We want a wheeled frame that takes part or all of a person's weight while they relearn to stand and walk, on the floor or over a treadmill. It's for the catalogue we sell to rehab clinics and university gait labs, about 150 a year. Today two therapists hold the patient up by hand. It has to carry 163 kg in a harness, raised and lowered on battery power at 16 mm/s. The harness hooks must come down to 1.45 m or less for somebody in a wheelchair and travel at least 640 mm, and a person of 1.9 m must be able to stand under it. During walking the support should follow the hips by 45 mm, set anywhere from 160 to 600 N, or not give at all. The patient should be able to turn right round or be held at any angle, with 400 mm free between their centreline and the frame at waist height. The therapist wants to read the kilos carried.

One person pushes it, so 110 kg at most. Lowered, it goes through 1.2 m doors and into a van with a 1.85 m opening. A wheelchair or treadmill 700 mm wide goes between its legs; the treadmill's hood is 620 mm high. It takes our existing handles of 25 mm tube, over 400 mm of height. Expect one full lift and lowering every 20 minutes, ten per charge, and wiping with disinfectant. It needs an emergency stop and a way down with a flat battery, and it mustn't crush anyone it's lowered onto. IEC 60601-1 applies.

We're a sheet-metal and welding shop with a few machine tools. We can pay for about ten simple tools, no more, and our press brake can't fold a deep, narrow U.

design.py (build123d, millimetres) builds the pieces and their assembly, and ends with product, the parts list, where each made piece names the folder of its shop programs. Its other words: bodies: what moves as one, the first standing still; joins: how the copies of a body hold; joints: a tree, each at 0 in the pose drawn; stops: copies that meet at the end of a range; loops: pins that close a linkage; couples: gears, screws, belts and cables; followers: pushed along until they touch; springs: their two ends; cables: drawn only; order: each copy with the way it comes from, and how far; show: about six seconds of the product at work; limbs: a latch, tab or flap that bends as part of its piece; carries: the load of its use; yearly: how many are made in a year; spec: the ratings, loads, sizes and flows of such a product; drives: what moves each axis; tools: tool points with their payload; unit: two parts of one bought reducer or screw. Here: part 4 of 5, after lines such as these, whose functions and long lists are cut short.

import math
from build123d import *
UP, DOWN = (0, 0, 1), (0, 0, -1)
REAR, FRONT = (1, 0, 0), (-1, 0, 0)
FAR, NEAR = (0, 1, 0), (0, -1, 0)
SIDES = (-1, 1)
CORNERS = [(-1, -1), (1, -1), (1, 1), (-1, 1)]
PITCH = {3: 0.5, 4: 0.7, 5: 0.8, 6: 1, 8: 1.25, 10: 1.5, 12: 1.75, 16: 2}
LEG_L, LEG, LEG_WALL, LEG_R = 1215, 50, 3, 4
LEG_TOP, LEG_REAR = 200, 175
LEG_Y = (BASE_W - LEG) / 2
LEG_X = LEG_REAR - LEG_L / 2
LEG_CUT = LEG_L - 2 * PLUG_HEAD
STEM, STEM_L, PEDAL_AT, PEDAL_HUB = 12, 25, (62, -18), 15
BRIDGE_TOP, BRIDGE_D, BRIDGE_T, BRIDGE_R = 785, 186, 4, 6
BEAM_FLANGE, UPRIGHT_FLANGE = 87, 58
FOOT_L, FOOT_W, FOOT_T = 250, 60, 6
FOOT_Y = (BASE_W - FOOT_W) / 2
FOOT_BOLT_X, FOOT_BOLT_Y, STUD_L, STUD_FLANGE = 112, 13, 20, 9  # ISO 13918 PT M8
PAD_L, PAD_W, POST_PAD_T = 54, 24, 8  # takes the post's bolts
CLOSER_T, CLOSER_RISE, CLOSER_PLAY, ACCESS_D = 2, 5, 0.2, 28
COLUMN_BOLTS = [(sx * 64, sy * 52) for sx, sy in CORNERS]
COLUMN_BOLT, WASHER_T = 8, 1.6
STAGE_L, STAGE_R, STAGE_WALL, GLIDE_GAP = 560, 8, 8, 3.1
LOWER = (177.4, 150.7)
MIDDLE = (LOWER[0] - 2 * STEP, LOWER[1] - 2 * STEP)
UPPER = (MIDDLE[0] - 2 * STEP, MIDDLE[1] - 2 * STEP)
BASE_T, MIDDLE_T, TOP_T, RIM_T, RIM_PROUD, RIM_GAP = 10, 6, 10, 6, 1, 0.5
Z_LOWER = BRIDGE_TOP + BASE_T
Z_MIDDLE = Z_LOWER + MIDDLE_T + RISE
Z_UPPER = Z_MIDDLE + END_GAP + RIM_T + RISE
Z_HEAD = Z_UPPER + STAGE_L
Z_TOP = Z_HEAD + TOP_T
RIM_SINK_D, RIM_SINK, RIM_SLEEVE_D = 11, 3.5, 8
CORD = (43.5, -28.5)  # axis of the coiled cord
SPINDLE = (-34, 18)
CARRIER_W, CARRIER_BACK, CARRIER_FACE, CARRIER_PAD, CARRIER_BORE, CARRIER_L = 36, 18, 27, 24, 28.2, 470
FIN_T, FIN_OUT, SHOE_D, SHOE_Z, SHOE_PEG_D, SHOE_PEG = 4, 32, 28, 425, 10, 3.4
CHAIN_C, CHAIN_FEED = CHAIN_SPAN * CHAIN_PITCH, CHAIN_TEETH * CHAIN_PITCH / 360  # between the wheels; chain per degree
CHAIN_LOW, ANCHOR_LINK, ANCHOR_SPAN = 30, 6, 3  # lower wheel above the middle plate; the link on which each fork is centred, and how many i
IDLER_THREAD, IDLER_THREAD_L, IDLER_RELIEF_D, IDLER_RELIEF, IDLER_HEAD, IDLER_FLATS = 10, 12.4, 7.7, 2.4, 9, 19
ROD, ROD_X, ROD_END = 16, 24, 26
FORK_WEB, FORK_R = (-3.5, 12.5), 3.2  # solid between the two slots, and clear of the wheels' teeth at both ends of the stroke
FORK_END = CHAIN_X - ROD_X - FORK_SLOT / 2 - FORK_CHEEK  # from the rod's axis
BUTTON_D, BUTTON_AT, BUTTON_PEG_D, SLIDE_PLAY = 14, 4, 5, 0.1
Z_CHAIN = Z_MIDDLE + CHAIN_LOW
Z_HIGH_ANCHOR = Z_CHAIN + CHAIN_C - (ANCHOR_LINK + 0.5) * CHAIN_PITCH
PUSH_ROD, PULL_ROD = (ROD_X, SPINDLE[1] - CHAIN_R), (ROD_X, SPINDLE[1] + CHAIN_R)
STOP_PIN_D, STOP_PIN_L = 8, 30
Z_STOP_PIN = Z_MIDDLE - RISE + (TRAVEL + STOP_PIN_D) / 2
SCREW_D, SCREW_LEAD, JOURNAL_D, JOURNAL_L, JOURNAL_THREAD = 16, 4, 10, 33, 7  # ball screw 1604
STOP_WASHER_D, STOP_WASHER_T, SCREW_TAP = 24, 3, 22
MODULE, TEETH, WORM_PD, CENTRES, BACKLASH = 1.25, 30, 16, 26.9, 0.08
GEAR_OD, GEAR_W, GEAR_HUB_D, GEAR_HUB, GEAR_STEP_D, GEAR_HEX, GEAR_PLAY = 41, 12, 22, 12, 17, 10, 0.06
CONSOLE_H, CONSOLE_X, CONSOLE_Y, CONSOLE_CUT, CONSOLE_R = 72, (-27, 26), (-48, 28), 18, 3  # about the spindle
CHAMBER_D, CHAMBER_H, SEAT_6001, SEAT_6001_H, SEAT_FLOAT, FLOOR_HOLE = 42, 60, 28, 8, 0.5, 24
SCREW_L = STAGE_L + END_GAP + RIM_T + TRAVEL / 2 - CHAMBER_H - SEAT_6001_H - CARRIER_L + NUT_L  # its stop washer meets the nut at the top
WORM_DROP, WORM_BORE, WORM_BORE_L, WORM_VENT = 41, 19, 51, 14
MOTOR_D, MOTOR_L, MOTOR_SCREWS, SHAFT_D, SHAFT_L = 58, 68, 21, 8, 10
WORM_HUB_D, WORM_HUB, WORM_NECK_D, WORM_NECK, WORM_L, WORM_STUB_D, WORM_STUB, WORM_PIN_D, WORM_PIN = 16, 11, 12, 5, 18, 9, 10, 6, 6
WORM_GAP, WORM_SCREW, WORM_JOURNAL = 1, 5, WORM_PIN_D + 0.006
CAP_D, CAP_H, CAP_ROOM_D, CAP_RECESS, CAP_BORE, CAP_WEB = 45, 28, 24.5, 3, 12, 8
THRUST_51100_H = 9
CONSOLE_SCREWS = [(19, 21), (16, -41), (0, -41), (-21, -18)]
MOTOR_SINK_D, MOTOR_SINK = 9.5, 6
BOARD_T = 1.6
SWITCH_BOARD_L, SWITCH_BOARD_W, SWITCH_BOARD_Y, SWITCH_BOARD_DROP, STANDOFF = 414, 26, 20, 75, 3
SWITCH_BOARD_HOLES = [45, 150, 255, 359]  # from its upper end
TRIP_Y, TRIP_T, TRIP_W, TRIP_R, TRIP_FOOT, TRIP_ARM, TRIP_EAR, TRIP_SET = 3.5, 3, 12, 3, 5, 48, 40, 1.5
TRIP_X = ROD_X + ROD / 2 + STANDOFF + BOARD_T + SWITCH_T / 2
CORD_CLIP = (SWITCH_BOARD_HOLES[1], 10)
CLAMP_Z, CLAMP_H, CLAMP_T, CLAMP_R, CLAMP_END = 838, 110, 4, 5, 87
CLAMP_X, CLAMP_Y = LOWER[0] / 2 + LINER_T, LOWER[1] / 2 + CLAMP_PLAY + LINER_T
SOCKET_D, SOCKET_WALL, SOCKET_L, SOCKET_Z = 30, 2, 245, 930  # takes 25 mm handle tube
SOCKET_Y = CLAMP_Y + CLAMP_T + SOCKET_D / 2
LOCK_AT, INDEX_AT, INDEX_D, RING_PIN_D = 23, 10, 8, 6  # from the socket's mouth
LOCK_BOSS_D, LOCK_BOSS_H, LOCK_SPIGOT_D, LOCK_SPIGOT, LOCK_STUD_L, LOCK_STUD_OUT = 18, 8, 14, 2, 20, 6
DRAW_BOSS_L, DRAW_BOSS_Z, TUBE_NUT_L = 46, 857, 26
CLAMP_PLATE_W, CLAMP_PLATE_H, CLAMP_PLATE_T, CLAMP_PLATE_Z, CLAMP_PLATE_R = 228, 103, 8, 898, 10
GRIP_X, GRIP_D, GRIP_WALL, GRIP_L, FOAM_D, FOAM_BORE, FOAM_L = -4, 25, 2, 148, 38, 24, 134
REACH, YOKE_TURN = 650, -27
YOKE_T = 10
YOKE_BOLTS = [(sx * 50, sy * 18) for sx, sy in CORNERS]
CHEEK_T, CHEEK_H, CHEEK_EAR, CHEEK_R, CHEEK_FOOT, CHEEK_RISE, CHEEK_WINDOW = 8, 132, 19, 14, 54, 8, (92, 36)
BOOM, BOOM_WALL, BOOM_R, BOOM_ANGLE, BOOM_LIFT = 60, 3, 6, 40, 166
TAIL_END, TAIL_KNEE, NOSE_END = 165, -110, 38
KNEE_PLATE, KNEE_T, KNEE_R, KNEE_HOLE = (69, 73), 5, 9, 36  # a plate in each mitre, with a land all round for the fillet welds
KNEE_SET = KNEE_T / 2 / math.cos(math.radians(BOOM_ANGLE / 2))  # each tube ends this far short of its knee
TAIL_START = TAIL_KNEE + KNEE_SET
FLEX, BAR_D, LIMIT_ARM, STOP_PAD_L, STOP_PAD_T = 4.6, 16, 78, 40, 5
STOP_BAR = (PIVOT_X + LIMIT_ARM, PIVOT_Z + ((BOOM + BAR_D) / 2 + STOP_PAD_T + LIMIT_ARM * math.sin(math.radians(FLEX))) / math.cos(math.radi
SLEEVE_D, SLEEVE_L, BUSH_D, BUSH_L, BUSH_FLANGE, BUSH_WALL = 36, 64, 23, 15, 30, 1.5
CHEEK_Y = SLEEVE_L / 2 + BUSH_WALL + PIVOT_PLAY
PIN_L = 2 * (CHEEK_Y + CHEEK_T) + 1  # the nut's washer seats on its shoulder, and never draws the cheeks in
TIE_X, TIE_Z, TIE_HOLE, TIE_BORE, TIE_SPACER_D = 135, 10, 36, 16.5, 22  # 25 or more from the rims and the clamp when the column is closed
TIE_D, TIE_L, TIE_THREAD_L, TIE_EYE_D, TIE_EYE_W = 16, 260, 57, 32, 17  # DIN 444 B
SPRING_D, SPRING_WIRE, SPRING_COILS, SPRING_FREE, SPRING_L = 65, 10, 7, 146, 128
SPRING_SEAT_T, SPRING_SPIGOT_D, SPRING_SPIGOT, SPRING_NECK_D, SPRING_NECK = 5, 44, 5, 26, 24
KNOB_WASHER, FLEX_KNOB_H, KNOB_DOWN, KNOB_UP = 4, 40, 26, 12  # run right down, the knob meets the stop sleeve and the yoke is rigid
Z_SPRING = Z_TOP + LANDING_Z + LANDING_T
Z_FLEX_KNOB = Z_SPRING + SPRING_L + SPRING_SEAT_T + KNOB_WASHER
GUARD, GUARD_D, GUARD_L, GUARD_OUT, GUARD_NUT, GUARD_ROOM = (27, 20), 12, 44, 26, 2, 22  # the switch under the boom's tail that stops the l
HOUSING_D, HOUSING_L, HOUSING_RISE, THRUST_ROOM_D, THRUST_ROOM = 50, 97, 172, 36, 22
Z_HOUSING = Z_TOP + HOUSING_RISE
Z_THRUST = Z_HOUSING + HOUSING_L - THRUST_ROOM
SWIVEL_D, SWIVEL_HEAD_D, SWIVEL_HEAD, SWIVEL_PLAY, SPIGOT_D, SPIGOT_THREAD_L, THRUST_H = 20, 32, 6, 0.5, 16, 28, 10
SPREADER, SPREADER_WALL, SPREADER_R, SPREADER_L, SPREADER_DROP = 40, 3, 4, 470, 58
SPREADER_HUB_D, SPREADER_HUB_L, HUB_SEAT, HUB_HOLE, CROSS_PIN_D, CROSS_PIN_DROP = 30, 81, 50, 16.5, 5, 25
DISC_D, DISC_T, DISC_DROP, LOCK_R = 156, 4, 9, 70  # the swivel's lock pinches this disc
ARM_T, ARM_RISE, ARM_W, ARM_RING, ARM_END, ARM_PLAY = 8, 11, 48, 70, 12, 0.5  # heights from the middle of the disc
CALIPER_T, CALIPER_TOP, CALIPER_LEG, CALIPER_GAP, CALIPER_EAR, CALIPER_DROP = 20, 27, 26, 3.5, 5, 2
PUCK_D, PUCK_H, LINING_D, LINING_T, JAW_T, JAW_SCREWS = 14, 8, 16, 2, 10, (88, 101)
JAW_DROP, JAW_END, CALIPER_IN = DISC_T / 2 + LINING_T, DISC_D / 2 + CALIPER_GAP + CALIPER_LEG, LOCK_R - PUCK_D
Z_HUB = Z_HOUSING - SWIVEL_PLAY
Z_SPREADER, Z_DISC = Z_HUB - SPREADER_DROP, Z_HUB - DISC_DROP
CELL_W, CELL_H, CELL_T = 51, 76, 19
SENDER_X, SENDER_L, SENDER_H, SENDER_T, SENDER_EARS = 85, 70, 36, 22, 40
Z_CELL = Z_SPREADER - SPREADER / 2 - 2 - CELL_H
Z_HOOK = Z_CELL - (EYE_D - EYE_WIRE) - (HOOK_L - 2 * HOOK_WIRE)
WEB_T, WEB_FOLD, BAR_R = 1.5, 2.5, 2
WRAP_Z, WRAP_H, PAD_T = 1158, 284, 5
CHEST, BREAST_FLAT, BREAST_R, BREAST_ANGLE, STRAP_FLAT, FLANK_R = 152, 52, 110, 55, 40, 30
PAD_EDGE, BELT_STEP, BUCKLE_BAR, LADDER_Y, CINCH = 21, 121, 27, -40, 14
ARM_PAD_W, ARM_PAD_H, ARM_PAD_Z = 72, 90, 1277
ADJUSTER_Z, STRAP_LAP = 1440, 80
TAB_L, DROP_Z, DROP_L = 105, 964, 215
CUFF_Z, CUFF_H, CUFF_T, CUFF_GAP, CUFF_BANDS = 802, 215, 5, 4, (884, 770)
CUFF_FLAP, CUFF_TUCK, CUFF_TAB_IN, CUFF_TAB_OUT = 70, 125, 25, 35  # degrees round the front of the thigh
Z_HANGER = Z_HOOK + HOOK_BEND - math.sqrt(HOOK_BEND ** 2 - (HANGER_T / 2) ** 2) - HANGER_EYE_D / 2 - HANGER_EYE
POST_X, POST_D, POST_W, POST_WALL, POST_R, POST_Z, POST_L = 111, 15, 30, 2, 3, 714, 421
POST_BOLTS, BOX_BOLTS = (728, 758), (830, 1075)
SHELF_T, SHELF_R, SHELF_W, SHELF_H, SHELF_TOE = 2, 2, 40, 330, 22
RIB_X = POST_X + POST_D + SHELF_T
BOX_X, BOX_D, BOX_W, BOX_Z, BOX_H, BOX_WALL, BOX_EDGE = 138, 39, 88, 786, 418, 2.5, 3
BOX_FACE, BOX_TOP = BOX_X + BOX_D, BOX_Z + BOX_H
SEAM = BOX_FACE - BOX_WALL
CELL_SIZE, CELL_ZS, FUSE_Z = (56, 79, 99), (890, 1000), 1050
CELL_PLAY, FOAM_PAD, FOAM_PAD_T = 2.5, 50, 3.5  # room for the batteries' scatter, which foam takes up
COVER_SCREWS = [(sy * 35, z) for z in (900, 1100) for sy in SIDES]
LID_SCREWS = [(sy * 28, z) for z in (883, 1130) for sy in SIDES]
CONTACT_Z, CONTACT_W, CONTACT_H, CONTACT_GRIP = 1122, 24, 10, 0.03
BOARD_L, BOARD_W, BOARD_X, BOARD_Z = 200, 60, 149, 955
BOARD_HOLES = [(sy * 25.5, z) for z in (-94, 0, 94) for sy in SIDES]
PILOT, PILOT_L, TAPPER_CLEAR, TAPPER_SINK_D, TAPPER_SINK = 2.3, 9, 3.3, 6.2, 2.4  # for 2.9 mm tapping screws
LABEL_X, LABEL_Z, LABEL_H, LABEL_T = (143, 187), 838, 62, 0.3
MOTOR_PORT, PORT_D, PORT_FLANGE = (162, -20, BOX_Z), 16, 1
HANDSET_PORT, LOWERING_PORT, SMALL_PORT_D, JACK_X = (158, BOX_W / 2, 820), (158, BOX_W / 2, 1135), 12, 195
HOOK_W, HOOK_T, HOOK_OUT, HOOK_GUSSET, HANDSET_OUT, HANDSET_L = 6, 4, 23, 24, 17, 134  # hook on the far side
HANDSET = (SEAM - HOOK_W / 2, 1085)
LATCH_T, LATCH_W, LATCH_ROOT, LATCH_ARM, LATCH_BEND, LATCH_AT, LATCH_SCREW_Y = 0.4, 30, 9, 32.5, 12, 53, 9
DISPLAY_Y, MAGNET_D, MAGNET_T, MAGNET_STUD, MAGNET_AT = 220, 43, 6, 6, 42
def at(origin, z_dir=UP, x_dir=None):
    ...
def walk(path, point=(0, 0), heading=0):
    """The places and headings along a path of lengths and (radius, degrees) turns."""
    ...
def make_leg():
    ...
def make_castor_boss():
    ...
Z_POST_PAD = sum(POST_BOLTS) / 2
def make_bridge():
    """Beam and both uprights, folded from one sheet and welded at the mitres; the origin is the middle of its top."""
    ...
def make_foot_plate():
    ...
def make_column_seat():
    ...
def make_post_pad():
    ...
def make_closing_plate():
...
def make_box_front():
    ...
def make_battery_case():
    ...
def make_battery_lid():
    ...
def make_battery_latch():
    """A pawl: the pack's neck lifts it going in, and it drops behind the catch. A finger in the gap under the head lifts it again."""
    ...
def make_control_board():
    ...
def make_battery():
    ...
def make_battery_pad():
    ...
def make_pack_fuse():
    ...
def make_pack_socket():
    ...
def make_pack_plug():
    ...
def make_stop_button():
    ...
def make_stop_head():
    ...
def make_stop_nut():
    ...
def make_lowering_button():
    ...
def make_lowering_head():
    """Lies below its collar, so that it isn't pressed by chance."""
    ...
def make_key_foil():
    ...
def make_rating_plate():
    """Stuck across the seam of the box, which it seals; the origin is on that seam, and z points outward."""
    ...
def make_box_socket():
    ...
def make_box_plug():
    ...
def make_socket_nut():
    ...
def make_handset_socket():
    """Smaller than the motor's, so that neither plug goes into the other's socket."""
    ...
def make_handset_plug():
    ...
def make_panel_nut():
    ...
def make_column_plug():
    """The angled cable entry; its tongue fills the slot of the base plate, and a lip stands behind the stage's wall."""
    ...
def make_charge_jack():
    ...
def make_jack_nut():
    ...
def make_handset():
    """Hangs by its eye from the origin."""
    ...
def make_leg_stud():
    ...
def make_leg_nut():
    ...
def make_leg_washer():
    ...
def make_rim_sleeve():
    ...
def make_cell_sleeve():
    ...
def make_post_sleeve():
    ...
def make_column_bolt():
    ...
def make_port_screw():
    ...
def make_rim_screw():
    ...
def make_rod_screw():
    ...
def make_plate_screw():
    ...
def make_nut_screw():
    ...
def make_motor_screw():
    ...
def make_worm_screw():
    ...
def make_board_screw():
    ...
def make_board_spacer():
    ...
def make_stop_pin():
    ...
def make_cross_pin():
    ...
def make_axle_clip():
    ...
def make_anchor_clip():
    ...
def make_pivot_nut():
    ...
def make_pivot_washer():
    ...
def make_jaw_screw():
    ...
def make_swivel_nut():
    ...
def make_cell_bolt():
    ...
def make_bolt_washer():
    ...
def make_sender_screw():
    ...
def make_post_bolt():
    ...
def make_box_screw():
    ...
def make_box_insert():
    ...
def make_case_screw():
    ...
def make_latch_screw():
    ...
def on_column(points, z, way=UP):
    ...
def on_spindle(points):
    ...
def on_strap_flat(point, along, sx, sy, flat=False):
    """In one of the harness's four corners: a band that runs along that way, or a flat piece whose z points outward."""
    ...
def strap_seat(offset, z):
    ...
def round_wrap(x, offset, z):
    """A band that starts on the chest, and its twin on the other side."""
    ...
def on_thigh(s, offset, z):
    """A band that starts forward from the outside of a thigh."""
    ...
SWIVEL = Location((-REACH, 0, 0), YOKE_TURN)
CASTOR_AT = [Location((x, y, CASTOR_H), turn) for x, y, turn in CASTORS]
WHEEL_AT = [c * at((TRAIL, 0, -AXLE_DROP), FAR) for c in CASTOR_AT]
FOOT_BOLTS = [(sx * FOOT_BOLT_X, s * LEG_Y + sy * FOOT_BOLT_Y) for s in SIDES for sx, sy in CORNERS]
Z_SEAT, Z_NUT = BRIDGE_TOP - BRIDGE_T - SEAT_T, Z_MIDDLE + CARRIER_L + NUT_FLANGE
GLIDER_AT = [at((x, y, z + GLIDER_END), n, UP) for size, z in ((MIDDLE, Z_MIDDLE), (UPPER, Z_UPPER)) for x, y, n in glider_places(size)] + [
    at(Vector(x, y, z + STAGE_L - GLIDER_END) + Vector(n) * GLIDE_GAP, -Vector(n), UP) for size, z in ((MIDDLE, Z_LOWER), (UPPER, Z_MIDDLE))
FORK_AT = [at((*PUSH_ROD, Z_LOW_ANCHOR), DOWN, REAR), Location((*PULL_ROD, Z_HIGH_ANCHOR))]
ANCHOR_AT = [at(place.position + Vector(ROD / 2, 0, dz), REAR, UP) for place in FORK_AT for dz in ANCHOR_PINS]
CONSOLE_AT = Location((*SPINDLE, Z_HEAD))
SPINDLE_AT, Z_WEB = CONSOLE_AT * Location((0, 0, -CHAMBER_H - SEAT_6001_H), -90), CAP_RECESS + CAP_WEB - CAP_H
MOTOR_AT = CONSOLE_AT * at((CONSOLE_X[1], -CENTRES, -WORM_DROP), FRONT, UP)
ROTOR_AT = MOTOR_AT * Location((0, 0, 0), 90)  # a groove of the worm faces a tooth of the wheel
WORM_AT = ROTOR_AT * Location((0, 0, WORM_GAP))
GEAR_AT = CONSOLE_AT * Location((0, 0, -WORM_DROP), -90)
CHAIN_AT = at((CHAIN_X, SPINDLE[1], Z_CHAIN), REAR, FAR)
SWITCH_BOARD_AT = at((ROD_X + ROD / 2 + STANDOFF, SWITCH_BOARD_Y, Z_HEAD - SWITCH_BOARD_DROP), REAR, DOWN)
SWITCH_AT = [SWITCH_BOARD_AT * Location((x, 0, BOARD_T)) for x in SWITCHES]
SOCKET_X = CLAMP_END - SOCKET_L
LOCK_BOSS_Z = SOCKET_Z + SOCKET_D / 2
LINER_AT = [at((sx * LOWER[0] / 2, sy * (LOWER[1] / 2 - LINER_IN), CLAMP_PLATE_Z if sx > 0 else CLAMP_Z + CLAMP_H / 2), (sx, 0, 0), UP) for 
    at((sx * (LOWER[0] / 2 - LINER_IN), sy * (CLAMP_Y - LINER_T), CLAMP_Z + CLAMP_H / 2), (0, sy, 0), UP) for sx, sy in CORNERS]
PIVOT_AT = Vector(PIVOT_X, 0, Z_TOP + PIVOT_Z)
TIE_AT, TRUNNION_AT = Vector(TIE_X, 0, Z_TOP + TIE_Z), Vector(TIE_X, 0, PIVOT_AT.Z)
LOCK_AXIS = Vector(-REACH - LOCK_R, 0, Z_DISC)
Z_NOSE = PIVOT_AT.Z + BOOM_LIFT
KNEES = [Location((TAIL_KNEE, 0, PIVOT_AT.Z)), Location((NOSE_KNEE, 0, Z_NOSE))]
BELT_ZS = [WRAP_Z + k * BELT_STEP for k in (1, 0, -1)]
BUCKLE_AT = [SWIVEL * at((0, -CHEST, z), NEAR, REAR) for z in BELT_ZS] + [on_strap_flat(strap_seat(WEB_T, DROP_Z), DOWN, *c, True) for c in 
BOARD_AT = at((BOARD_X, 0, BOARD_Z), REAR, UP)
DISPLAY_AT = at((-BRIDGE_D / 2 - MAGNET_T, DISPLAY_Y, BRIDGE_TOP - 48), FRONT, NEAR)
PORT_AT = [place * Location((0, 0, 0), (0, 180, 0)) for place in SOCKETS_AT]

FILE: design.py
HOOK_AT = [SWIVEL * Location((s * HOOK_X, 0, Z_HOOK), 90 - s * 90) for s in SIDES]
LATCH_AT_HEAD = HEAD_UNDER.location * at((LATCH_AT, 0, LATCH_T / 2), FAR, FRONT)

if __name__ == "__main__":
    made = {}

    def put(make, *places):
        if make not in made:
            made[make] = make()
        return [place * made[make] for place in places]

    assembly = Compound(children=[
        *put(make_bridge, Location((0, 0, BRIDGE_TOP))),  # Bridge
        *put(make_foot_plate, *[Location((0, s * FOOT_Y, LEG_TOP), 90 - s * 90) for s in SIDES]),  # Foot plate
        *put(make_column_seat, Location((0, 0, Z_SEAT))),  # Column seat
        *put(make_post_pad, at((BRIDGE_D / 2 - BRIDGE_T - POST_PAD_T, 0, Z_POST_PAD), REAR, UP)),  # Post pad
        *put(make_closing_plate, Location((0, 0, BRIDGE_TOP - BEAM_FLANGE + CLOSER_RISE))),  # Closing plate
        *put(make_leg, *[Location((LEG_X, s * LEG_Y, LEG_TOP - LEG / 2)) for s in SIDES]),  # Leg
        *put(make_castor_boss, *CASTOR_AT),  # Castor boss
        *put(make_leg_plug, *[at((LEG_X + sx * LEG_CUT / 2, sy * LEG_Y, LEG_TOP - LEG / 2), (sx, 0, 0), UP) for sx, sy in CORNERS]),  # Leg plug
        *put(make_castor_head, *CASTOR_AT),  # Castor head
        *put(make_castor_fork, *CASTOR_AT),  # Castor fork
        *put(make_castor_pedal, *CASTOR_AT),  # Castor pedal
        *put(make_castor_wheel, *WHEEL_AT),  # Castor wheel
        *put(make_castor_tyre, *WHEEL_AT),  # Castor tyre
        *put(make_leg_stud, *on_column(FOOT_BOLTS, LEG_TOP)),  # Leg stud
        *put(make_leg_washer, *on_column(FOOT_BOLTS, LEG_TOP + FOOT_T), *on_column(COLUMN_BOLTS, Z_SEAT, DOWN), *on_column(YOKE_BOLTS, Z_TOP + YOKE_T)),  # Leg washer
        *put(make_leg_nut, *on_column(FOOT_BOLTS, LEG_TOP + FOOT_T + WASHER_T)),  # Leg nut
        *put(make_column_bolt, *on_column(COLUMN_BOLTS, Z_SEAT - WASHER_T, DOWN), *on_column(YOKE_BOLTS, Z_TOP + YOKE_T + WASHER_T),
             SPINDLE_AT * at((0, 0, -SCREW_L - STOP_WASHER_T), DOWN)),  # Column bolt

        *put(make_base_plate, Location((0, 0, BRIDGE_TOP))),  # Base plate
        *put(make_lower_stage, Location((0, 0, Z_LOWER))),  # Lower stage
        *put(make_lower_rim, Location((0, 0, Z_LOWER + STAGE_L))),  # Lower rim
        *put(make_middle_plate, Location((0, 0, Z_MIDDLE - MIDDLE_T))),  # Middle plate
        *put(make_middle_stage, Location((0, 0, Z_MIDDLE))),  # Middle stage
        *put(make_middle_rim, Location((0, 0, Z_MIDDLE + STAGE_L))),  # Middle rim
        *put(make_upper_stage, Location((0, 0, Z_UPPER))),  # Upper stage
        *put(make_top_plate, Location((0, 0, Z_HEAD))),  # Top plate
        *put(make_glider, *[place for place in GLIDER_AT if abs(place.z_axis.direction.X) > 0.5]),  # Glider
        *put(make_side_glider, *[place for place in GLIDER_AT if abs(place.z_axis.direction.Y) > 0.5]),  # Side glider
        *put(make_rim_sleeve, *on_column(ports(LOWER), Z_LOWER + STAGE_L), *on_column(ports(MIDDLE), Z_MIDDLE + STAGE_L)),  # Rim sleeve
        *put(make_port_screw, *on_column(ports(LOWER), BRIDGE_TOP, DOWN), *on_column(ports(MIDDLE), Z_MIDDLE - MIDDLE_T, DOWN), *on_column(ports(UPPER), Z_TOP),
             at((*CORD, BRIDGE_TOP), DOWN)),  # Port screw
        *put(make_cord_rod, Location((*CORD, Z_LOWER))),  # Cord rod
        *put(make_cord_bush, Location((*CORD, Z_MIDDLE))),  # Cord bush
        *put(make_rim_screw, *on_column(ports(LOWER), Z_LOWER + STAGE_L + RIM_T - RIM_SINK), *on_column(ports(MIDDLE), Z_MIDDLE + STAGE_L + RIM_T - RIM_SINK)),  # Rim screw
        *put(make_carrier, Location((*SPINDLE, Z_MIDDLE))),  # Carrier
        *put(make_plate_screw, *on_column(on_spindle(CARRIER_SCREWS), Z_MIDDLE - MIDDLE_T, DOWN), *on_column(on_spindle(CONSOLE_SCREWS), Z_TOP), at((ROD_X, UPPER[1] / 2, Z_HIGH_ANCHOR), FAR)),  # Plate screw
        *put(make_carrier_shoe, at((SPINDLE[0] - CARRIER_BACK, SPINDLE[1], Z_MIDDLE + SHOE_Z), FRONT)),  # Carrier shoe
        *put(make_chain_axle, at((SPINDLE[0] - CARRIER_BACK, SPINDLE[1], Z_CHAIN), REAR)),  # Chain axle
        *put(make_axle_clip, at((SPINDLE[0] - CARRIER_BACK, SPINDLE[1], Z_CHAIN), FRONT, DOWN)),  # Axle clip
        *put(make_idler_axle, at((SPINDLE[0] + CARRIER_FACE, SPINDLE[1], Z_CHAIN + CHAIN_C), REAR, UP)),  # Idler axle
        *put(make_chain_wheel, CHAIN_AT, CHAIN_AT * Location((0, CHAIN_C, 0))),  # Chain wheel
        *put(make_chain, CHAIN_AT * Location((0, CHAIN_C, 0), 180), CHAIN_AT),  # Chain
        *put(make_push_rod, Location((*PUSH_ROD, Z_LOWER))),  # Push rod
        *put(make_pull_rod, Location((*PULL_ROD, Z_HEAD))),  # Pull rod
        *put(make_chain_fork, *FORK_AT),  # Chain fork
        *put(make_fork_button, FORK_AT[0] * at((FORK_END, BUTTON_AT, sum(FORK_WEB) / 2), FRONT)),  # Fork button
        *put(make_anchor_pin, *ANCHOR_AT),  # Anchor pin
        *put(make_anchor_clip, *[at(place.position - Vector(ANCHOR_L, 0), FRONT, mouth) for place, mouth in zip(ANCHOR_AT, (FAR, FAR, NEAR, NEAR))]),  # Anchor clip
        *put(make_rod_screw, at((*PUSH_ROD, BRIDGE_TOP), DOWN), at((*PULL_ROD, Z_TOP))),  # Rod screw
        *put(make_stop_pin, at((ROD_X, PUSH_ROD[1] - STOP_PIN_L / 2, Z_STOP_PIN), FAR)),  # Stop pin
        *put(make_trip_rod, at((TRIP_X, TRIP_Y, Z_MIDDLE - TRIP_FOOT), NEAR, UP)),  # Trip rod
        *put(make_switch_board, SWITCH_BOARD_AT),  # Switch board
        *put(make_board_spacer, *[SWITCH_BOARD_AT * Location((x, PULL_ROD[1] - SWITCH_BOARD_Y, -STANDOFF)) for x in SWITCH_BOARD_HOLES]),  # Board spacer
        *put(make_board_screw, *[SWITCH_BOARD_AT * Location((x, PULL_ROD[1] - SWITCH_BOARD_Y, BOARD_T + (x == CORD_CLIP[0]))) for x in SWITCH_BOARD_HOLES]),  # Board screw
        *put(make_cord_clip, SWITCH_BOARD_AT * Location((CORD_CLIP[0], PULL_ROD[1] - SWITCH_BOARD_Y, BOARD_T))),  # Cord clip
        *put(make_end_switch, *SWITCH_AT),  # End switch
        *put(make_switch_lever, *SWITCH_AT),  # Switch lever
        *put(make_spindle_nut, Location((*SPINDLE, Z_MIDDLE + CARRIER_L))),  # Spindle nut
        *put(make_safety_nut, Location((*SPINDLE, Z_NUT))),  # Safety nut
        *put(make_nut_screw, *on_column(on_spindle(CARRIER_SCREWS[:2]), Z_NUT + TRIP_T), *on_column(on_spindle(CARRIER_SCREWS[2:]), Z_NUT)),  # Nut screw
        *put(make_console, CONSOLE_AT),  # Console
        *put(make_spindle, SPINDLE_AT),  # Spindle
        *put(make_stop_washer, SPINDLE_AT * at((0, 0, -SCREW_L), DOWN)),  # Stop washer
        *put(make_spindle_bearing_inner, CONSOLE_AT * Location((0, 0, -CHAMBER_H - SEAT_6001_H))),  # Spindle bearing inner
        *put(make_spindle_bearing_outer, CONSOLE_AT * Location((0, 0, -CHAMBER_H - SEAT_6001_H))),  # Spindle bearing outer
        *put(make_brake_spring, CONSOLE_AT * Location((0, 0, -CHAMBER_H))),  # Brake spring
        *put(make_worm_wheel, GEAR_AT),  # Worm wheel
        *put(make_spindle_thrust_race, GEAR_AT * Location((0, 0, GEAR_W / 2 + 1)), CONSOLE_AT * at((0, 0, Z_WEB + THRUST_51100_H), DOWN)),  # Spindle thrust race
        *put(make_spindle_thrust_seat, CONSOLE_AT * at((0, 0, Z_WEB - CAP_WEB), DOWN), CONSOLE_AT * Location((0, 0, Z_WEB))),  # Spindle thrust seat
        *put(make_bearing_cap, CONSOLE_AT * Location((0, 0, -CAP_H))),  # Bearing cap
        *put(make_cap_bush, CONSOLE_AT * at((0, 0, Z_WEB - 0.5), DOWN)),  # Cap bush
        *put(make_bearing_nut, CONSOLE_AT * Location((0, 0, Z_WEB + THRUST_51100_H))),  # Bearing nut
        *put(make_motor, MOTOR_AT),  # Motor
        *put(make_motor_rotor, ROTOR_AT),  # Motor rotor
        *put(make_worm, WORM_AT),  # Worm
        *put(make_worm_screw, WORM_AT * at((SHAFT_D / 2 + 3.5, 0, WORM_SCREW), REAR)),  # Worm screw
        *put(make_worm_bearing_inner, MOTOR_AT * Location((0, 0, WORM_BORE_L - WORM_PIN))),  # Worm bearing inner
        *put(make_worm_bearing_outer, MOTOR_AT * Location((0, 0, WORM_BORE_L - WORM_PIN))),  # Worm bearing outer
        *put(make_motor_screw, *[CONSOLE_AT * at((CONSOLE_X[0] + MOTOR_SINK, -CENTRES, z), FRONT) for z in MOTOR_SCREW_ZS]),  # Motor screw
        *put(make_column_plug, Location((LOWER[0] / 2, CORD[1], BRIDGE_TOP))),  # Column plug

        *put(make_clamp_bracket, Location((-CLAMP_X - CLAMP_T / 2, 0, CLAMP_Z + CLAMP_H / 2), 90)),  # Clamp bracket
        *put(make_clamp_plate, at((CLAMP_X, 0, CLAMP_PLATE_Z), REAR, FAR)),  # Clamp plate
        *put(make_clamp_liner, *LINER_AT),  # Clamp liner
        *put(make_handle_socket, *[Location((SOCKET_X, s * SOCKET_Y, SOCKET_Z)) for s in SIDES]),  # Handle socket
        *put(make_tube_nut, *[at((CLAMP_END - TUBE_NUT_L, s * SOCKET_Y, SOCKET_Z), REAR) for s in SIDES]),  # Tube nut
        *put(make_draw_boss, *[at((CLAMP_END - DRAW_BOSS_L, s * SOCKET_Y, DRAW_BOSS_Z), REAR) for s in SIDES]),  # Draw boss
        *put(make_lock_boss, *[Location((SOCKET_X + LOCK_AT, s * SOCKET_Y, LOCK_BOSS_Z)) for s in SIDES]),  # Lock boss
        *put(make_grip_tube, *[Location((GRIP_X, s * SOCKET_Y, SOCKET_Z), 90 - s * 90) for s in SIDES]),  # Grip tube
        *put(make_foam_grip, *[at((GRIP_X, s * (SOCKET_Y + GRIP_L + 2), SOCKET_Z), (0, -s, 0)) for s in SIDES]),  # Foam grip
        *put(make_grip_plug, *[at((GRIP_X, s * (SOCKET_Y + GRIP_L), SOCKET_Z), (0, s, 0)) for s in SIDES]),  # Grip plug
        *put(make_clamp_knob, *[at((CLAMP_X + CLAMP_PLATE_T, y, z), REAR) for y, z in DRAW_SCREWS]),  # Clamp knob
        *put(make_lock_knob, *[Location((SOCKET_X + LOCK_AT, s * SOCKET_Y, LOCK_BOSS_Z + LOCK_BOSS_H + LOCK_STUD_OUT)) for s in SIDES],
             Location(LOCK_AXIS + Vector(0, 0, DISC_T / 2 + PUCK_H + LOCK_STUD_L))),  # Lock knob
        *put(make_ring_pin, *[at((SOCKET_X + LOCK_AT, s * (SOCKET_Y + SOCKET_D / 2), SOCKET_Z), (0, s, 0), DOWN) for s in SIDES]),  # Ring pin

        *put(make_yoke_plate, Location((0, 0, Z_TOP))),  # Yoke plate
        *put(make_cheek, *[at((0, y, Z_TOP), NEAR, REAR) for y in (-CHEEK_Y, CHEEK_Y + CHEEK_T)]),  # Cheek
        *put(make_stop_bar, at((STOP_BAR[0], 0, Z_TOP + STOP_BAR[1]), FAR)),  # Stop bar
        *put(make_boom_tail, Location((TAIL_START, 0, PIVOT_AT.Z))),  # Boom tail
        *put(make_stop_pad, Location(PIVOT_AT + Vector(LIMIT_ARM, 0, BOOM / 2))),  # Stop pad
        *put(make_knee_plate, *[knee * Rot(0, BOOM_ANGLE / 2, 0) * at((-KNEE_T / 2, 0, 0), REAR, FAR) for knee in KNEES]),  # Knee plate
        *put(make_boom_riser, KNEES[1] * Rot(0, BOOM_ANGLE, 0) * Pos(KNEE_SET, 0, 0)),  # Boom riser
        *put(make_boom_nose, Location((-REACH - NOSE_END, 0, Z_NOSE))),  # Boom nose

        *put(make_boom_plug, at((TAIL_END, 0, PIVOT_AT.Z), REAR, UP), at((-REACH - NOSE_END, 0, Z_NOSE), FRONT, UP)),  # Boom plug
        *put(make_pivot_sleeve, at(PIVOT_AT - Vector(0, SLEEVE_L / 2), FAR)),  # Pivot sleeve
        *put(make_pivot_bush, *[at(PIVOT_AT + Vector(0, s * SLEEVE_L / 2), (0, s, 0)) for s in SIDES]),  # Pivot bush
        *put(make_pivot_pin, at(PIVOT_AT - Vector(0, CHEEK_Y + CHEEK_T), NEAR)),  # Pivot pin
        *put(make_tie_pin, at(TIE_AT - Vector(0, CHEEK_Y + CHEEK_T), NEAR)),  # Tie pin
        *put(make_pivot_washer, *[at(p + Vector(0, PIN_L - CHEEK_Y - CHEEK_T), FAR) for p in (PIVOT_AT, TIE_AT)]),  # Pivot washer
        *put(make_pivot_nut, *[at(p + Vector(0, PIN_L - CHEEK_Y - CHEEK_T + 2.5), FAR) for p in (PIVOT_AT, TIE_AT)]),  # Pivot nut
        *put(make_tie_spacer, *[at(TIE_AT + Vector(0, s * CHEEK_Y), (0, -s, 0)) for s in SIDES]),  # Tie spacer
        *put(make_tie_rod, Location(TIE_AT)),  # Tie rod
        *put(make_trunnion, at(TRUNNION_AT, FAR, UP)),  # Trunnion
        *put(make_stop_sleeve, Location((TIE_X, 0, Z_SPRING + SPRING_SPIGOT))),  # Stop sleeve
        *put(make_spring_seat, Location((TIE_X, 0, Z_SPRING))),  # Spring seat
        *put(make_flex_spring, Location((TIE_X, 0, Z_SPRING))),  # Flex spring
        *put(make_spring_cap, Location((TIE_X, 0, Z_SPRING + SPRING_L))),  # Spring cap
        *put(make_knob_washer, Location((TIE_X, 0, Z_FLEX_KNOB - KNOB_WASHER))),  # Knob washer
        *put(make_flex_knob, Location((TIE_X, 0, Z_FLEX_KNOB))),  # Flex knob
        *put(make_guard_switch, Location((*GUARD, Z_TOP))),  # Guard switch
        *put(make_guard_plunger, Location((*GUARD, Z_TOP))),  # Guard plunger
        *put(make_guard_nut, at((*GUARD, Z_HEAD), DOWN), at((*GUARD, Z_TOP))),  # Guard nut
        *put(make_swivel_housing, Location((-REACH, 0, Z_HOUSING))),  # Swivel housing
        *put(make_lock_arm, at((-REACH, 0, Z_DISC + ARM_RISE), UP, FRONT)),  # Lock arm
        *put(make_lock_caliper, at((-REACH, -CALIPER_T / 2, Z_DISC), FAR, FRONT)),  # Lock caliper
        *put(make_lock_puck, Location(LOCK_AXIS + Vector(0, 0, DISC_T / 2))),  # Lock puck
        *put(make_lock_lining, Location(LOCK_AXIS - Vector(0, 0, JAW_DROP))),  # Lock lining
        *put(make_lock_jaw, at((-REACH, 0, Z_DISC - JAW_DROP), DOWN, FRONT)),  # Lock jaw
        *put(make_jaw_screw, *[at((-REACH - x, 0, Z_DISC - JAW_DROP - JAW_T), DOWN) for x in JAW_SCREWS]),  # Jaw screw
        *put(make_swivel_bush, Location((-REACH, 0, Z_HOUSING + 1)), Location((-REACH, 0, Z_THRUST - BUSH_L - 1))),  # Swivel bush
        *put(make_swivel_thrust_seat, Location((-REACH, 0, Z_THRUST))),  # Swivel thrust seat
        *put(make_swivel_thrust_race, at((-REACH, 0, Z_THRUST + THRUST_H), DOWN)),  # Swivel thrust race
        *put(make_swivel_shaft, SWIVEL * Location((0, 0, Z_HUB))),  # Swivel shaft
        *put(make_swivel_cap, Location((-REACH, 0, Z_HOUSING + HOUSING_L))),  # Swivel cap
        *put(make_spreader_hub, SWIVEL * Location((0, 0, Z_HUB))),  # Spreader hub
        *put(make_lock_disc, SWIVEL * Location((0, 0, Z_DISC - DISC_T / 2))),  # Lock disc
        *put(make_spreader, SWIVEL * Location((0, 0, Z_SPREADER))),  # Spreader
        *put(make_spreader_plug, *[SWIVEL * at((s * SPREADER_L / 2, 0, Z_SPREADER), (s, 0, 0), UP) for s in SIDES]),  # Spreader plug
        *put(make_cross_pin, SWIVEL * at((0, -SPREADER_HUB_D / 2, Z_HUB - CROSS_PIN_DROP), FAR)),  # Cross pin
        *put(make_swivel_nut, SWIVEL * at((0, 0, Z_HUB - SPREADER_HUB_L), DOWN)),  # Swivel nut
        *put(make_nut_cap, SWIVEL * at((0, 0, Z_HUB - SPREADER_HUB_L), DOWN)),  # Nut cap
        *put(make_load_cell, *[SWIVEL * Location((s * HOOK_X, 0, Z_CELL), 90 - s * 90) for s in SIDES]),  # Load cell
        *put(make_bolt_washer, *[SWIVEL * Location((s * HOOK_X, 0, z)) for z in (Z_CELL + CELL_H, Z_SPREADER + SPREADER / 2) for s in SIDES]),  # Bolt washer
        *put(make_cell_sleeve, *[SWIVEL * Location((s * HOOK_X, 0, Z_SPREADER - SPREADER / 2 + SPREADER_WALL)) for s in SIDES]),  # Cell sleeve
        *put(make_cell_bolt, *[SWIVEL * Location((s * HOOK_X, 0, Z_SPREADER + SPREADER / 2 + 2)) for s in SIDES]),  # Cell bolt
        *put(make_scale_sender, SWIVEL * at((SENDER_X, -SPREADER / 2, Z_SPREADER), NEAR, REAR)),  # Scale sender
        *put(make_sender_screw, *[SWIVEL * at((SENDER_X + s * SENDER_EARS, -SPREADER / 2 - 3, Z_SPREADER), NEAR) for s in SIDES]),  # Sender screw
        *put(make_scale_display, DISPLAY_AT),  # Scale display
        *put(make_display_magnet, *[DISPLAY_AT * Location((s * MAGNET_AT, 0, 0)) for s in SIDES]),  # Display magnet
        *put(make_eye_bolt, *[SWIVEL * at((s * HOOK_X, 0, Z_CELL), DOWN, FAR) for s in SIDES]),  # Eye bolt
        *put(make_snap_hook, *HOOK_AT),  # Snap hook
        *put(make_hook_gate, *[place * GATE_AT for place in HOOK_AT]),  # Hook gate

        *put(make_belt_hanger, *[SWIVEL * Location((s * HOOK_X, 0, Z_HANGER), s * 90) for s in SIDES]),  # Belt hanger
        *put(make_overhead_strap, *[on_strap_flat(STRAP_FOOT - STRAP_RUN.normalized() * STRAP_LAP / 2, STRAP_RUN, *c) for c in CORNERS]),  # Overhead strap
        *put(make_strap_adjuster, *[on_strap_flat(STRAP_FOOT + STRAP_RUN.normalized() * ADJUSTER_AT + STRAP_OUT * WEAVE_R, STRAP_RUN, *c, True) for c in CORNERS]),  # Strap adjuster
        *put(make_front_pad, *round_wrap(1, -PAD_T / 2, WRAP_Z)),  # Front pad
        *put(make_back_pad, SWIVEL * Location((0, CHEST - PAD_T / 2, WRAP_Z), 180)),  # Back pad
        *put(make_arm_pad, *[SWIVEL * at((s * (FLANK_X - PAD_T), PAD_EDGE - ARM_PAD_W / 2, ARM_PAD_Z), (-s, 0, 0), UP) for s in SIDES]),  # Arm pad
        *put(make_front_belt, *[p for z in BELT_ZS for p in round_wrap(BUCKLE_BAR, WEB_T / 2, z)]),  # Front belt
        *put(make_back_belt, *[SWIVEL * Location((0, CHEST + WEB_T / 2, z), 180) for z in BELT_ZS]),  # Back belt
        *put(make_elastic_band, *[SWIVEL * Location((0, CHEST + WEB_T / 2, WRAP_Z + s * BELT_STEP / 2), 180) for s in SIDES]),  # Elastic band
        *put(make_facing, *round_wrap(BREAST_FLAT - 3, OVER_BELTS, WRAP_Z)),  # Facing
        *put(make_strap_sleeve, *[on_strap_flat(strap_seat(OVER_BELTS, WRAP_Z), UP, *c) for c in CORNERS]),  # Strap sleeve
        *put(make_ladder_lock, *[SWIVEL * at((s * FLANK_X, LADDER_Y, z), (s, 0, 0), FAR) for z in BELT_ZS for s in SIDES]),  # Ladder lock
        *put(make_buckle_socket, *BUCKLE_AT),  # Buckle socket
        *put(make_buckle_plug, *BUCKLE_AT),  # Buckle plug
        *put(make_buckle_tab, *[on_strap_flat(strap_seat(OVER_BELTS, DROP_Z + BUCKLE_BAR + TAB_L), DOWN, *c) for c in CORNERS]),  # Buckle tab
        *put(make_drop_strap, *[on_strap_flat(strap_seat(OVER_BELTS, DROP_Z - BUCKLE_BAR - DROP_L), UP, *c) for c in CORNERS]),  # Drop strap
        *put(make_thigh_cuff, *[on_thigh(s, -CUFF_T / 2, CUFF_Z) for s in SIDES]),  # Thigh cuff
        *put(make_cuff_band, *[on_thigh(s, WEB_T / 2, z) for z in CUFF_BANDS for s in SIDES]),  # Cuff band
        *put(make_cuff_tab, *[on_thigh(s, UNDER_FLAP, sum(CUFF_BANDS) / 2) * Location(*walk(round_the_thigh(UNDER_FLAP, CUFF_FLAP - CUFF_TAB_IN)[0])[-1]) for s in SIDES]),  # Cuff tab

        *put(make_post, Location((POST_X + POST_D / 2, 0, POST_Z))),  # Post
        *put(make_post_plug, at((POST_X + POST_D / 2, 0, POST_Z), DOWN, REAR), Location((POST_X + POST_D / 2, 0, POST_Z + POST_L))),  # Post plug
        *put(make_post_spacer, *[at((BRIDGE_D / 2, 0, z), REAR) for z in POST_BOLTS]),  # Post spacer
        *put(make_post_sleeve, *[at((POST_X + POST_WALL, 0, z), REAR) for z in POST_BOLTS]),  # Post sleeve
        *put(make_post_bolt, *[at((POST_X + POST_D, 0, z), REAR) for z in POST_BOLTS]),  # Post bolt
        *put(make_box_shelf, at((RIB_X - SHELF_T / 2, 0, BOX_Z + SHELF_H), NEAR, DOWN)),  # Box shelf
        *put(make_box_screw, *[at((POST_X + POST_D - POST_WALL, 0, z), FRONT) for z in BOX_BOLTS]),  # Box screw
        *put(make_box_insert, *[at((RIB_X, 0, z), FRONT) for z in BOX_BOLTS]),  # Box insert
        *put(make_box_back, Location(BOX_AT)),  # Box back
        *put(make_box_front, Location(BOX_AT)),  # Box front
        *put(make_battery_case, Location(BOX_AT)),  # Battery case
        *put(make_battery_lid, Location(BOX_AT)),  # Battery lid
        *put(make_battery, *[Location((CELL_FRONT - CELL_SIZE[0] / 2, 0, z)) for z in CELL_ZS]),  # Battery
        *put(make_battery_pad, *[at((PACK_BACK, 0, z + FOAM_PAD / 2 + 8), REAR, UP) for z in CELL_ZS]),  # Battery pad
        *put(make_pack_fuse, Location((CELL_FRONT + 4, 0, FUSE_Z))),  # Pack fuse
        *put(make_pack_socket, Location((BOX_FACE, 0, CONTACT_Z))),  # Pack socket
        *put(make_pack_plug, Location((BOX_FACE, 0, CONTACT_Z))),  # Pack plug
        *put(make_battery_latch, LATCH_AT_HEAD),  # Battery latch
        *put(make_latch_screw, *[p * Location((0, 0, LATCH_T)) for p in LATCH_SCREWS]),  # Latch screw
        *put(make_control_board, BOARD_AT),  # Control board
        *put(make_case_screw, *[at((BOARD_X + BOARD_T, y, BOARD_Z + z), REAR) for y, z in BOARD_HOLES], *[at((BOARD_X + BOX_WALL, y, z), REAR) for y, z in COVER_SCREWS],
             *[at((BOX_FACE + TAPPER_SINK, y, z), FRONT) for y, z in LID_SCREWS]),  # Case screw
        *put(make_stop_button, STOP_AT),  # Stop button
        *put(make_stop_head, STOP_AT),  # Stop head
        *put(make_stop_nut, STOP_AT * at((0, 0, -BOX_WALL), DOWN)),  # Stop nut
        *put(make_key_foil, HEAD_FACE.location),  # Key foil
        *put(make_rating_plate, at((SEAM, -BOX_W / 2, LABEL_Z), NEAR, REAR)),  # Rating plate
        *put(make_lowering_button, LOWERING_AT),  # Lowering button
        *put(make_lowering_head, LOWERING_AT),  # Lowering head
        *put(make_box_socket, PORT_AT[0]),  # Box socket
        *put(make_socket_nut, PORT_AT[0] * Location((0, 0, BOX_WALL))),  # Socket nut
        *put(make_box_plug, PORT_AT[0] * Location((0, 0, -PORT_FLANGE))),  # Box plug
        *put(make_handset_socket, PORT_AT[1]),  # Handset socket
        *put(make_panel_nut, PORT_AT[1] * Location((0, 0, BOX_WALL)), LOWERING_AT * at((0, 0, -BOX_WALL), DOWN)),  # Panel nut
        *put(make_handset_plug, PORT_AT[1] * Location((0, 0, -PORT_FLANGE))),  # Handset plug
        *put(make_charge_jack, JACK_AT),  # Charge jack
        *put(make_jack_nut, JACK_AT * at((0, 0, -BOX_WALL), DOWN)),  # Jack nut
        *put(make_handset, Location((HANDSET[0], BOX_W / 2 + HANDSET_OUT, HANDSET[1]))),  # Handset
    ])

# ---------------------------------------------------------------- the product

def copies(name, first, last=None):
    """Copies 1 to first, or first to last."""
    return [f"{name}-{k}" for k in (range(first, last + 1) if last else range(1, first + 1))]


def one(*names, k=1):
    return [f"{name}-{k}" for name in names]


def glider_row(row):
    """Round a stage, in the order of their places."""
    return [c for k in range(4 * row - 3, 4 * row + 1) for c in one("Glider", "Side glider", k=k)]


def made_of(material, finish, *names, **more):
    return {name: {"folder": name.lower().replace(" ", "_"), "material": material, "finish": finish, **more} for name in names}


def bought(name, finish, material, grams, *threads, **more):
    return {"bought": name, "finish": finish, "material": material, "grams": grams, **({"threads": list(threads)} if threads else {}), **more}


def thread(d, start, end, male=False):
    return {"male": male, "d": d, "pitch": PITCH[d], "from": list(start), "to": list(end)}


def xyz(v):
    return [round(c, 3) for c in Vector(v)]


def turned(way):
    return xyz(Vector(way).rotate(Axis.Z, YOKE_TURN))


def step(names, way=None, travel=40, **more):
    return {"put": [names] if isinstance(names, str) else names, **({"from": xyz(way), "travel": travel} if way is not None else {}), **more}


def group(name, *rows):
    return {"group": name, "steps": list(rows)}


def sewn(*names):
    return [step(name, in_place="threaded") for name in names]


def joined(how, firsts, seconds):
    """Pairs two lists of copies; a single copy is paired with each of the other list."""
    firsts, seconds = [[c] if isinstance(c, str) else c for c in (firsts, seconds)]
    n = max(len(firsts), len(seconds))
    return [[firsts[k * len(firsts) // n], seconds[k * len(seconds) // n], how] for k in range(n)]


def joint(name, kind, on, moves, place, axis, **more):
    return {"name": name, "type": kind, "on": on, "moves": moves, "at": xyz(place), "axis": xyz(axis), **more}


def cable(d, finish, *points):
    return {"d": d, "finish": finish, "through": [[body, xyz(p), *[xyz(w) for w in way]] for body, p, *way in points]}


def lead(d, finish, body, *points):
    return cable(d, finish, *[(body, p) for p in points])


STEEL, MILD, ALUMINIUM = "structural steel S355", "mild steel S235", "aluminium 6061-T6"
GREY, DARK, SHELL, CLOTH = "#8d9698 paint", "#45494b paint", "#dcdad3 plastic", "#202226 fabric"
BLACK, PALE, ZINC, ANODISED = "black plastic", "#d9d6c8 plastic", "zinc steel", "aluminium"
CASTOR = "swivel castor 125 x 30 with total lock, stem M12 x 25, 130 kg"
BALL_SCREW = "ball screw 16 x 4 with flanged nut and safety nut, end machined"
MOTOR = "enclosed DC motor 24 V 175 W at 3600 rpm, duty S3 10%, with dual Hall sensor and a hexagon socket for winding by hand"
MICROSWITCH = "subminiature microswitch 20 x 10 x 6.4 with roller lever, gold contacts, 0.1 A 30 V DC, PCB"
STOP = "emergency stop button 22 mm, 30 mm head, twist release, 1 NC, 16 A"
LOWERING = "recessed push button 12 mm, momentary, 1 NO + 1 NC, 1 A"
PLUNGER_SWITCH = "plunger limit switch M12 x 1, 1 NC with positive opening, 4 mm travel, 0.1 A 30 V DC, with lead"
BUCKLE, HOOK = "side-release buckle 38 mm", "steel carabiner 8 x 80 with screw gate, 15 kN"
SPINDLE_THRUST, SWIVEL_THRUST = "thrust ball bearing 51100", "thrust ball bearing 51104"

PIECES = {
    **made_of(STEEL, GREY, "Bridge", "Foot plate", "Column seat", "Post pad", "Closing plate", "Leg", "Castor boss", "Clamp bracket", "Clamp plate", "Draw boss",
              "Yoke plate", "Cheek", "Stop bar", "Stop pad", "Boom tail", "Boom riser", "Boom nose", "Pivot sleeve", "Swivel housing", "Lock arm", "Spreader", "Spreader hub"),
    **made_of(MILD, ZINC, "Trip rod", "Spring cap"),
    **made_of(STEEL, ZINC, "Base plate", "Middle plate", "Top plate", "Push rod", "Pull rod", "Chain fork", "Spring seat", "Lock caliper", "Lock jaw"),
    **made_of("alloy steel 42CrMo4", "blackened steel", "Chain axle", "Pivot pin", "Tie pin", "Swivel shaft"),
    **made_of("phosphor bronze", "bronze", "Trunnion"),
    **made_of("spring steel", "blackened steel", "Flex spring"),
    **made_of("stainless spring steel 301", "stainless steel", "Battery latch", flexible=True),
    **made_of("stainless steel 304", "stainless steel", "Handle socket", "Grip tube", "Lock boss", "Tube nut", "Lock disc", "Belt hanger"),
    **made_of(MILD, DARK, "Post", "Box shelf"),
    **made_of(ALUMINIUM, ANODISED, "Lower stage", "Middle stage", "Upper stage", "Console", "Bearing cap", "Cord rod"),
    **made_of("acetal (POM)", "white plastic", "Glider", "Side glider", "Carrier shoe", "Fork button", "Cord bush"),
    **made_of("ABS", BLACK, "Clamp liner"),
    **made_of("PA12", "#c4c9cc plastic", "Lower rim", "Middle rim"),
    **made_of("PC-ABS V0", "#c9cbc8 plastic", "Box back"),
    **made_of("PC-ABS V0", SHELL, "Box front", "Battery case", "Battery lid"),
    **made_of("FR4", "green", "Switch board", "Control board"),
    **made_of("fabric", CLOTH, "Front pad", "Back pad", "Arm pad", "Facing", "Strap sleeve", "Front belt", "Back belt", "Elastic band",
              "Overhead strap", "Drop strap", "Thigh cuff", "Cuff band", "Cuff tab"),
    **made_of("fabric", "#d3202e fabric", "Buckle tab"),
    **made_of("alloy steel 42CrMo4", "blackened steel", "Idler axle", threads=[thread(IDLER_THREAD, (0, 0, -IDLER_THREAD_L), (0, 0, -IDLER_RELIEF), True)]),
    **made_of(ALUMINIUM, ANODISED, "Carrier", threads=[thread(IDLER_THREAD, (CARRIER_FACE, 0, CHAIN_LOW + CHAIN_C), (CARRIER_BORE / 2, 0, CHAIN_LOW + CHAIN_C))]),
    **made_of(STEEL, GREY, "Knee plate"),
    "Castor head": bought(CASTOR, ZINC, "steel", 110, thread(STEM, (0, 0, 0), (0, 0, STEM_L), True)),
    "Castor fork": bought(CASTOR, "#b4b7b6 plastic", "PA6-GF30", 330),
    "Castor pedal": bought(CASTOR, "#d8392f plastic", "PA6-GF30", 30),
    "Castor wheel": bought(CASTOR, "#a9adad plastic", "PP", 190),
    "Castor tyre": bought(CASTOR, "#626668 rubber", "TPU", 110),
    "Leg stud": bought("weld stud M8 x 20, ISO 13918 PT, steel 4.8", ZINC, MILD, 6.6, thread(8, (0, 0, 2), (0, 0, STUD_L), True)),
    "Leg plug": bought("ribbed plug for tube 50 x 50 x 3", "#6d7476 plastic", "LDPE", 10),
    "Boom plug": bought("ribbed plug for tube 60 x 60 x 3", "#6d7476 plastic", "LDPE", 13),
    "Spreader plug": bought("ribbed plug for tube 40 x 40 x 3", "#6d7476 plastic", "LDPE", 7),
    "Post plug": bought("ribbed plug for tube 30 x 15 x 2", BLACK, "LDPE", 2),
    "Grip plug": bought("ribbed plug for round tube 25 x 2", "#6d7476 plastic", "LDPE", 3),
    "Swivel cap": bought("hole plug 36", BLACK, "LDPE", 5),
    "Nut cap": bought("soft push-on cap for an M16 nut", "black rubber", "TPU", 20),
    "Foam grip": bought("foam grip 24 x 38 x 134", "black rubber", "foam", 22),
    "Clamp knob": bought("star knob 48, M8 x 30 stud", BLACK, "PA6-GF30", 34, thread(8, (0, 0, 0), (0, 0, -30), True)),
    "Lock knob": bought("star knob 48, M8 x 20 stud with brass tip", BLACK, "PA6-GF30", 30, thread(8, (0, 0, 0), (0, 0, -LOCK_STUD_L), True)),
    "Flex knob": bought("star knob 80, M16 steel bush, tapped through", BLACK, "PA6-GF30", 150, thread(TIE_D, (0, 0, 0), (0, 0, FLEX_KNOB_H - 1))),
    "Tie rod": bought("eye bolt DIN 444 B M16 x 260, 8.8", ZINC, "bolt steel 23MnB4", 470, thread(TIE_D, (0, 0, TIE_L - TIE_THREAD_L), (0, 0, TIE_L), True)),
    "Lock puck": bought("steel-backed friction puck 14 x 8", "#5a4a3c plastic", "phenolic laminate", 6),
    "Lock lining": bought("friction lining 16 x 2", "#5a4a3c plastic", "phenolic laminate", 0.8),
    "Ring pin": bought("detent pin 6 x 30 with ring", ZINC, "steel", 14),
    "Chain": bought("sealed roller chain 428, greased for life, 21 over the pins, 35 links, 30 kN", "steel", "steel", 405),
    "Chain wheel": bought("idler sprocket 428, 10 teeth, with plain bearing 16", "steel", "steel", 85),
    "Anchor pin": bought("hardened anchor pin for chain 428, 4.5 x 44, with head and clip groove", "steel", "case-hardening steel 16MnCr5", 6),
    "Worm": bought("hardened and ground worm, module 1.25, one start, ends finished to order", "steel", "case-hardening steel 16MnCr5", 52,
                   thread(4, (WORM_HUB_D / 2, 0, WORM_SCREW), (SHAFT_D / 2, 0, WORM_SCREW))),
    "Worm wheel": bought("throated worm wheel, module 1.25, 30 teeth, hexagon bore 10", "bronze", "phosphor bronze", 147),
    "Spindle": bought(BALL_SCREW, "steel", "hardened shaft steel", 630, thread(8, (0, 0, -SCREW_L), (0, 0, SCREW_TAP - SCREW_L)),
                      {**thread(JOURNAL_D, (0, 0, SPINDLE_TOP - JOURNAL_THREAD - 2), (0, 0, SPINDLE_TOP), True), "pitch": 1}),
    "Bearing nut": bought("self-locking bearing nut M10 x 1", "blackened steel", "steel", 8, {**thread(JOURNAL_D, (0, 0, 0), (0, 0, JOURNAL_THREAD)), "pitch": 1}),
    "Stop washer": bought("heavy washer 8.4 x 24 x 3", ZINC, "steel", 9),
    "Spindle nut": bought(BALL_SCREW, "steel", "bearing steel 100Cr6", 180),
    "Safety nut": bought(BALL_SCREW, "bronze", "phosphor bronze", 25),
    "Motor": bought(MOTOR, ZINC, "steel", 560, *[thread(5, (s * MOTOR_SCREWS, 0, 0), (s * MOTOR_SCREWS, 0, -10)) for s in SIDES]),
    "Motor rotor": bought(MOTOR, "steel", "steel", 330),
    "Spindle bearing inner": {"bought": "BEARING 6001"},
    "Spindle bearing outer": {"bought": "BEARING 6001"},
    "Worm bearing inner": {"bought": "BEARING 626"},
    "Worm bearing outer": {"bought": "BEARING 626"},
    "Spindle thrust race": bought(SPINDLE_THRUST, "steel", "bearing steel 100Cr6", 12),
    "Spindle thrust seat": bought(SPINDLE_THRUST, "steel", "bearing steel 100Cr6", 7),
    "Swivel thrust race": bought(SWIVEL_THRUST, "steel", "bearing steel 100Cr6", 24),
    "Swivel thrust seat": bought(SWIVEL_THRUST, "steel", "bearing steel 100Cr6", 14),
    "Cap bush": bought("wrapped plain bush 10 x 12 x 7", "bronze", "steel", 2),
    "Pivot bush": bought("flanged wrapped plain bush 20 x 23 x 16.5", "bronze", "steel", 15),
    "Swivel bush": bought("wrapped plain bush 20 x 23 x 15", "bronze", "steel", 11),
    "Brake spring": bought("one-way wrap-spring drag brake for a 22 mm hub, 3 N m", "steel", "spring steel", 12),
    "End switch": bought(MICROSWITCH, BLACK, "PBT-GF30", 2),
    "Switch lever": bought(MICROSWITCH, "stainless steel", "stainless spring steel 301", 0.3),
    "Guard switch": bought(PLUNGER_SWITCH, "nickel", "brass", 24, {**thread(GUARD_D, (0, 0, GUARD_OUT - GUARD_L), (0, 0, GUARD_OUT), True), "pitch": 1}),
    "Guard plunger": bought(PLUNGER_SWITCH, "stainless steel", "stainless steel 304", 3),

    "Guard nut": bought("thin panel nut M12x1, hexagon 14, 2 thick, brass", "nickel", "brass", 1.1, {**thread(GUARD_D, (0, 0, 0), (0, 0, GUARD_NUT)), "pitch": 1}),
    "Load cell": bought("S-beam load cell 200 kg, M10, 2 mV/V", "stainless steel", "alloy steel 42CrMo4", 450, thread(10, (0, 0, 0), (0, 0, 20)), thread(10, (0, 0, CELL_H), (0, 0, CELL_H - 20))),
    "Scale sender": bought("two-channel wireless load cell transmitter with its 3 V cells", SHELL, "ABS", 90),
    "Scale display": bought("wireless weighing display with its cells", SHELL, "ABS", 240, *[thread(4, (s * MAGNET_AT, 0, 0), (s * MAGNET_AT, 0, MAGNET_STUD + 2)) for s in SIDES]),
    "Eye bolt": bought("eye bolt DIN 580 M10", ZINC, "steel", 110, thread(10, (0, 0, 0), (0, 0, -17), True)),
    "Snap hook": bought(HOOK, ZINC, "alloy steel 42CrMo4", 55),
    "Hook gate": bought(HOOK, ZINC, "alloy steel 42CrMo4", 18),
    "Buckle socket": bought(BUCKLE, BLACK, "acetal (POM)", 12),
    "Buckle plug": bought(BUCKLE, BLACK, "acetal (POM)", 9),
    "Ladder lock": bought("ladder lock 38 mm", BLACK, "acetal (POM)", 6),
    "Strap adjuster": bought("steel sliding-bar strap adjuster 25 mm, 8 kN", ZINC, "steel", 14),
    "Battery": bought("sealed lead-acid battery 12 V 2.9 Ah", BLACK, "ABS", 1150),
    "Battery pad": bought("double-sided foam tape 50 x 50 x 3.5", "black rubber", "foam", 1),
    "Pack fuse": bought("in-line holder with blade fuse 15 A 32 V", BLACK, "PA6", 9),
    "Pack socket": bought("two-pole blade socket 20 A", BLACK, "PA6", 4),
    "Pack plug": bought("two-pole blade plug 20 A", BLACK, "PA6", 5),
    "Stop button": bought(STOP, "#b9bcbc plastic", "PA6", 24, {"male": True, "d": 22, "pitch": 1, "from": [0, 0, 0], "to": [0, 0, -14]}),
    "Stop head": bought(STOP, "#d8281e plastic", "PA6", 9),
    "Stop nut": bought("ring nut M22 x 1", BLACK, "PA6", 2, {"male": False, "d": 22, "pitch": 1, "from": [0, 0, 0], "to": [0, 0, 6]}),
    "Key foil": bought("self-adhesive membrane keypad, up and down, with warning lamp", "#c3ccd2 plastic", "PET", 3),
    "Rating plate": bought("self-adhesive rating plate 44 x 62", "#b9c0ca plastic", "PET", 1),
    "Lowering button": bought(LOWERING, BLACK, "PA6", 5, {**thread(SMALL_PORT_D, (0, 0, 0), (0, 0, -12), True), "pitch": 1}),
    "Lowering head": bought(LOWERING, "#d8281e plastic", "PA6", 0.3),
    "Box socket": bought("keyed panel socket 16 mm, 8 poles, 12 A", PALE, "PA6", 6, {**thread(PORT_D, (0, 0, 0), (0, 0, 10), True), "pitch": 1}),
    "Socket nut": bought("panel nut M16 x 1", PALE, "PA6", 1, {**thread(PORT_D, (0, 0, 0), (0, 0, 3)), "pitch": 1}),
    "Box plug": bought("keyed cable plug 16 mm, 8 poles, 12 A", PALE, "PVC", 12),
    "Handset socket": bought("keyed panel socket 12 mm, 3 poles, 2 A", PALE, "PA6", 3, {**thread(SMALL_PORT_D, (0, 0, 0), (0, 0, 10), True), "pitch": 1}),
    "Panel nut": bought("panel nut M12 x 1", PALE, "PA6", 0.5, {**thread(SMALL_PORT_D, (0, 0, 0), (0, 0, 3)), "pitch": 1}),
    "Handset plug": bought("keyed cable plug 12 mm, 3 poles, 2 A", PALE, "PVC", 6),
    "Column plug": bought("angled cable entry with strain relief, for 5 mm cable", PALE, "PVC", 8),
    "Charge jack": {"bought": "JACK 5.5x2.1"},
    "Jack nut": bought("panel nut M8 x 1", ZINC, "steel", 1, {**thread(8, (0, 0, 0), (0, 0, 2)), "pitch": 1}),
    "Display magnet": bought("rubber-coated pot magnet 43 x 6 with M4 stud, 85 N", "black rubber", "steel", 30, thread(4, (0, 0, 0), (0, 0, MAGNET_STUD), True)),
    "Handset": bought("two-key hold-to-run handset with hanging eye", SHELL, "ABS", 130),
    "Post spacer": bought("spacer sleeve 6.6 x 18 x 18", ZINC, "steel", 31),
    "Post sleeve": bought("spacer sleeve 6.6 x 10 x 11", ZINC, "steel", 4),
    "Cell sleeve": bought("spacer sleeve 10.5 x 16 x 34", ZINC, "steel", 31),
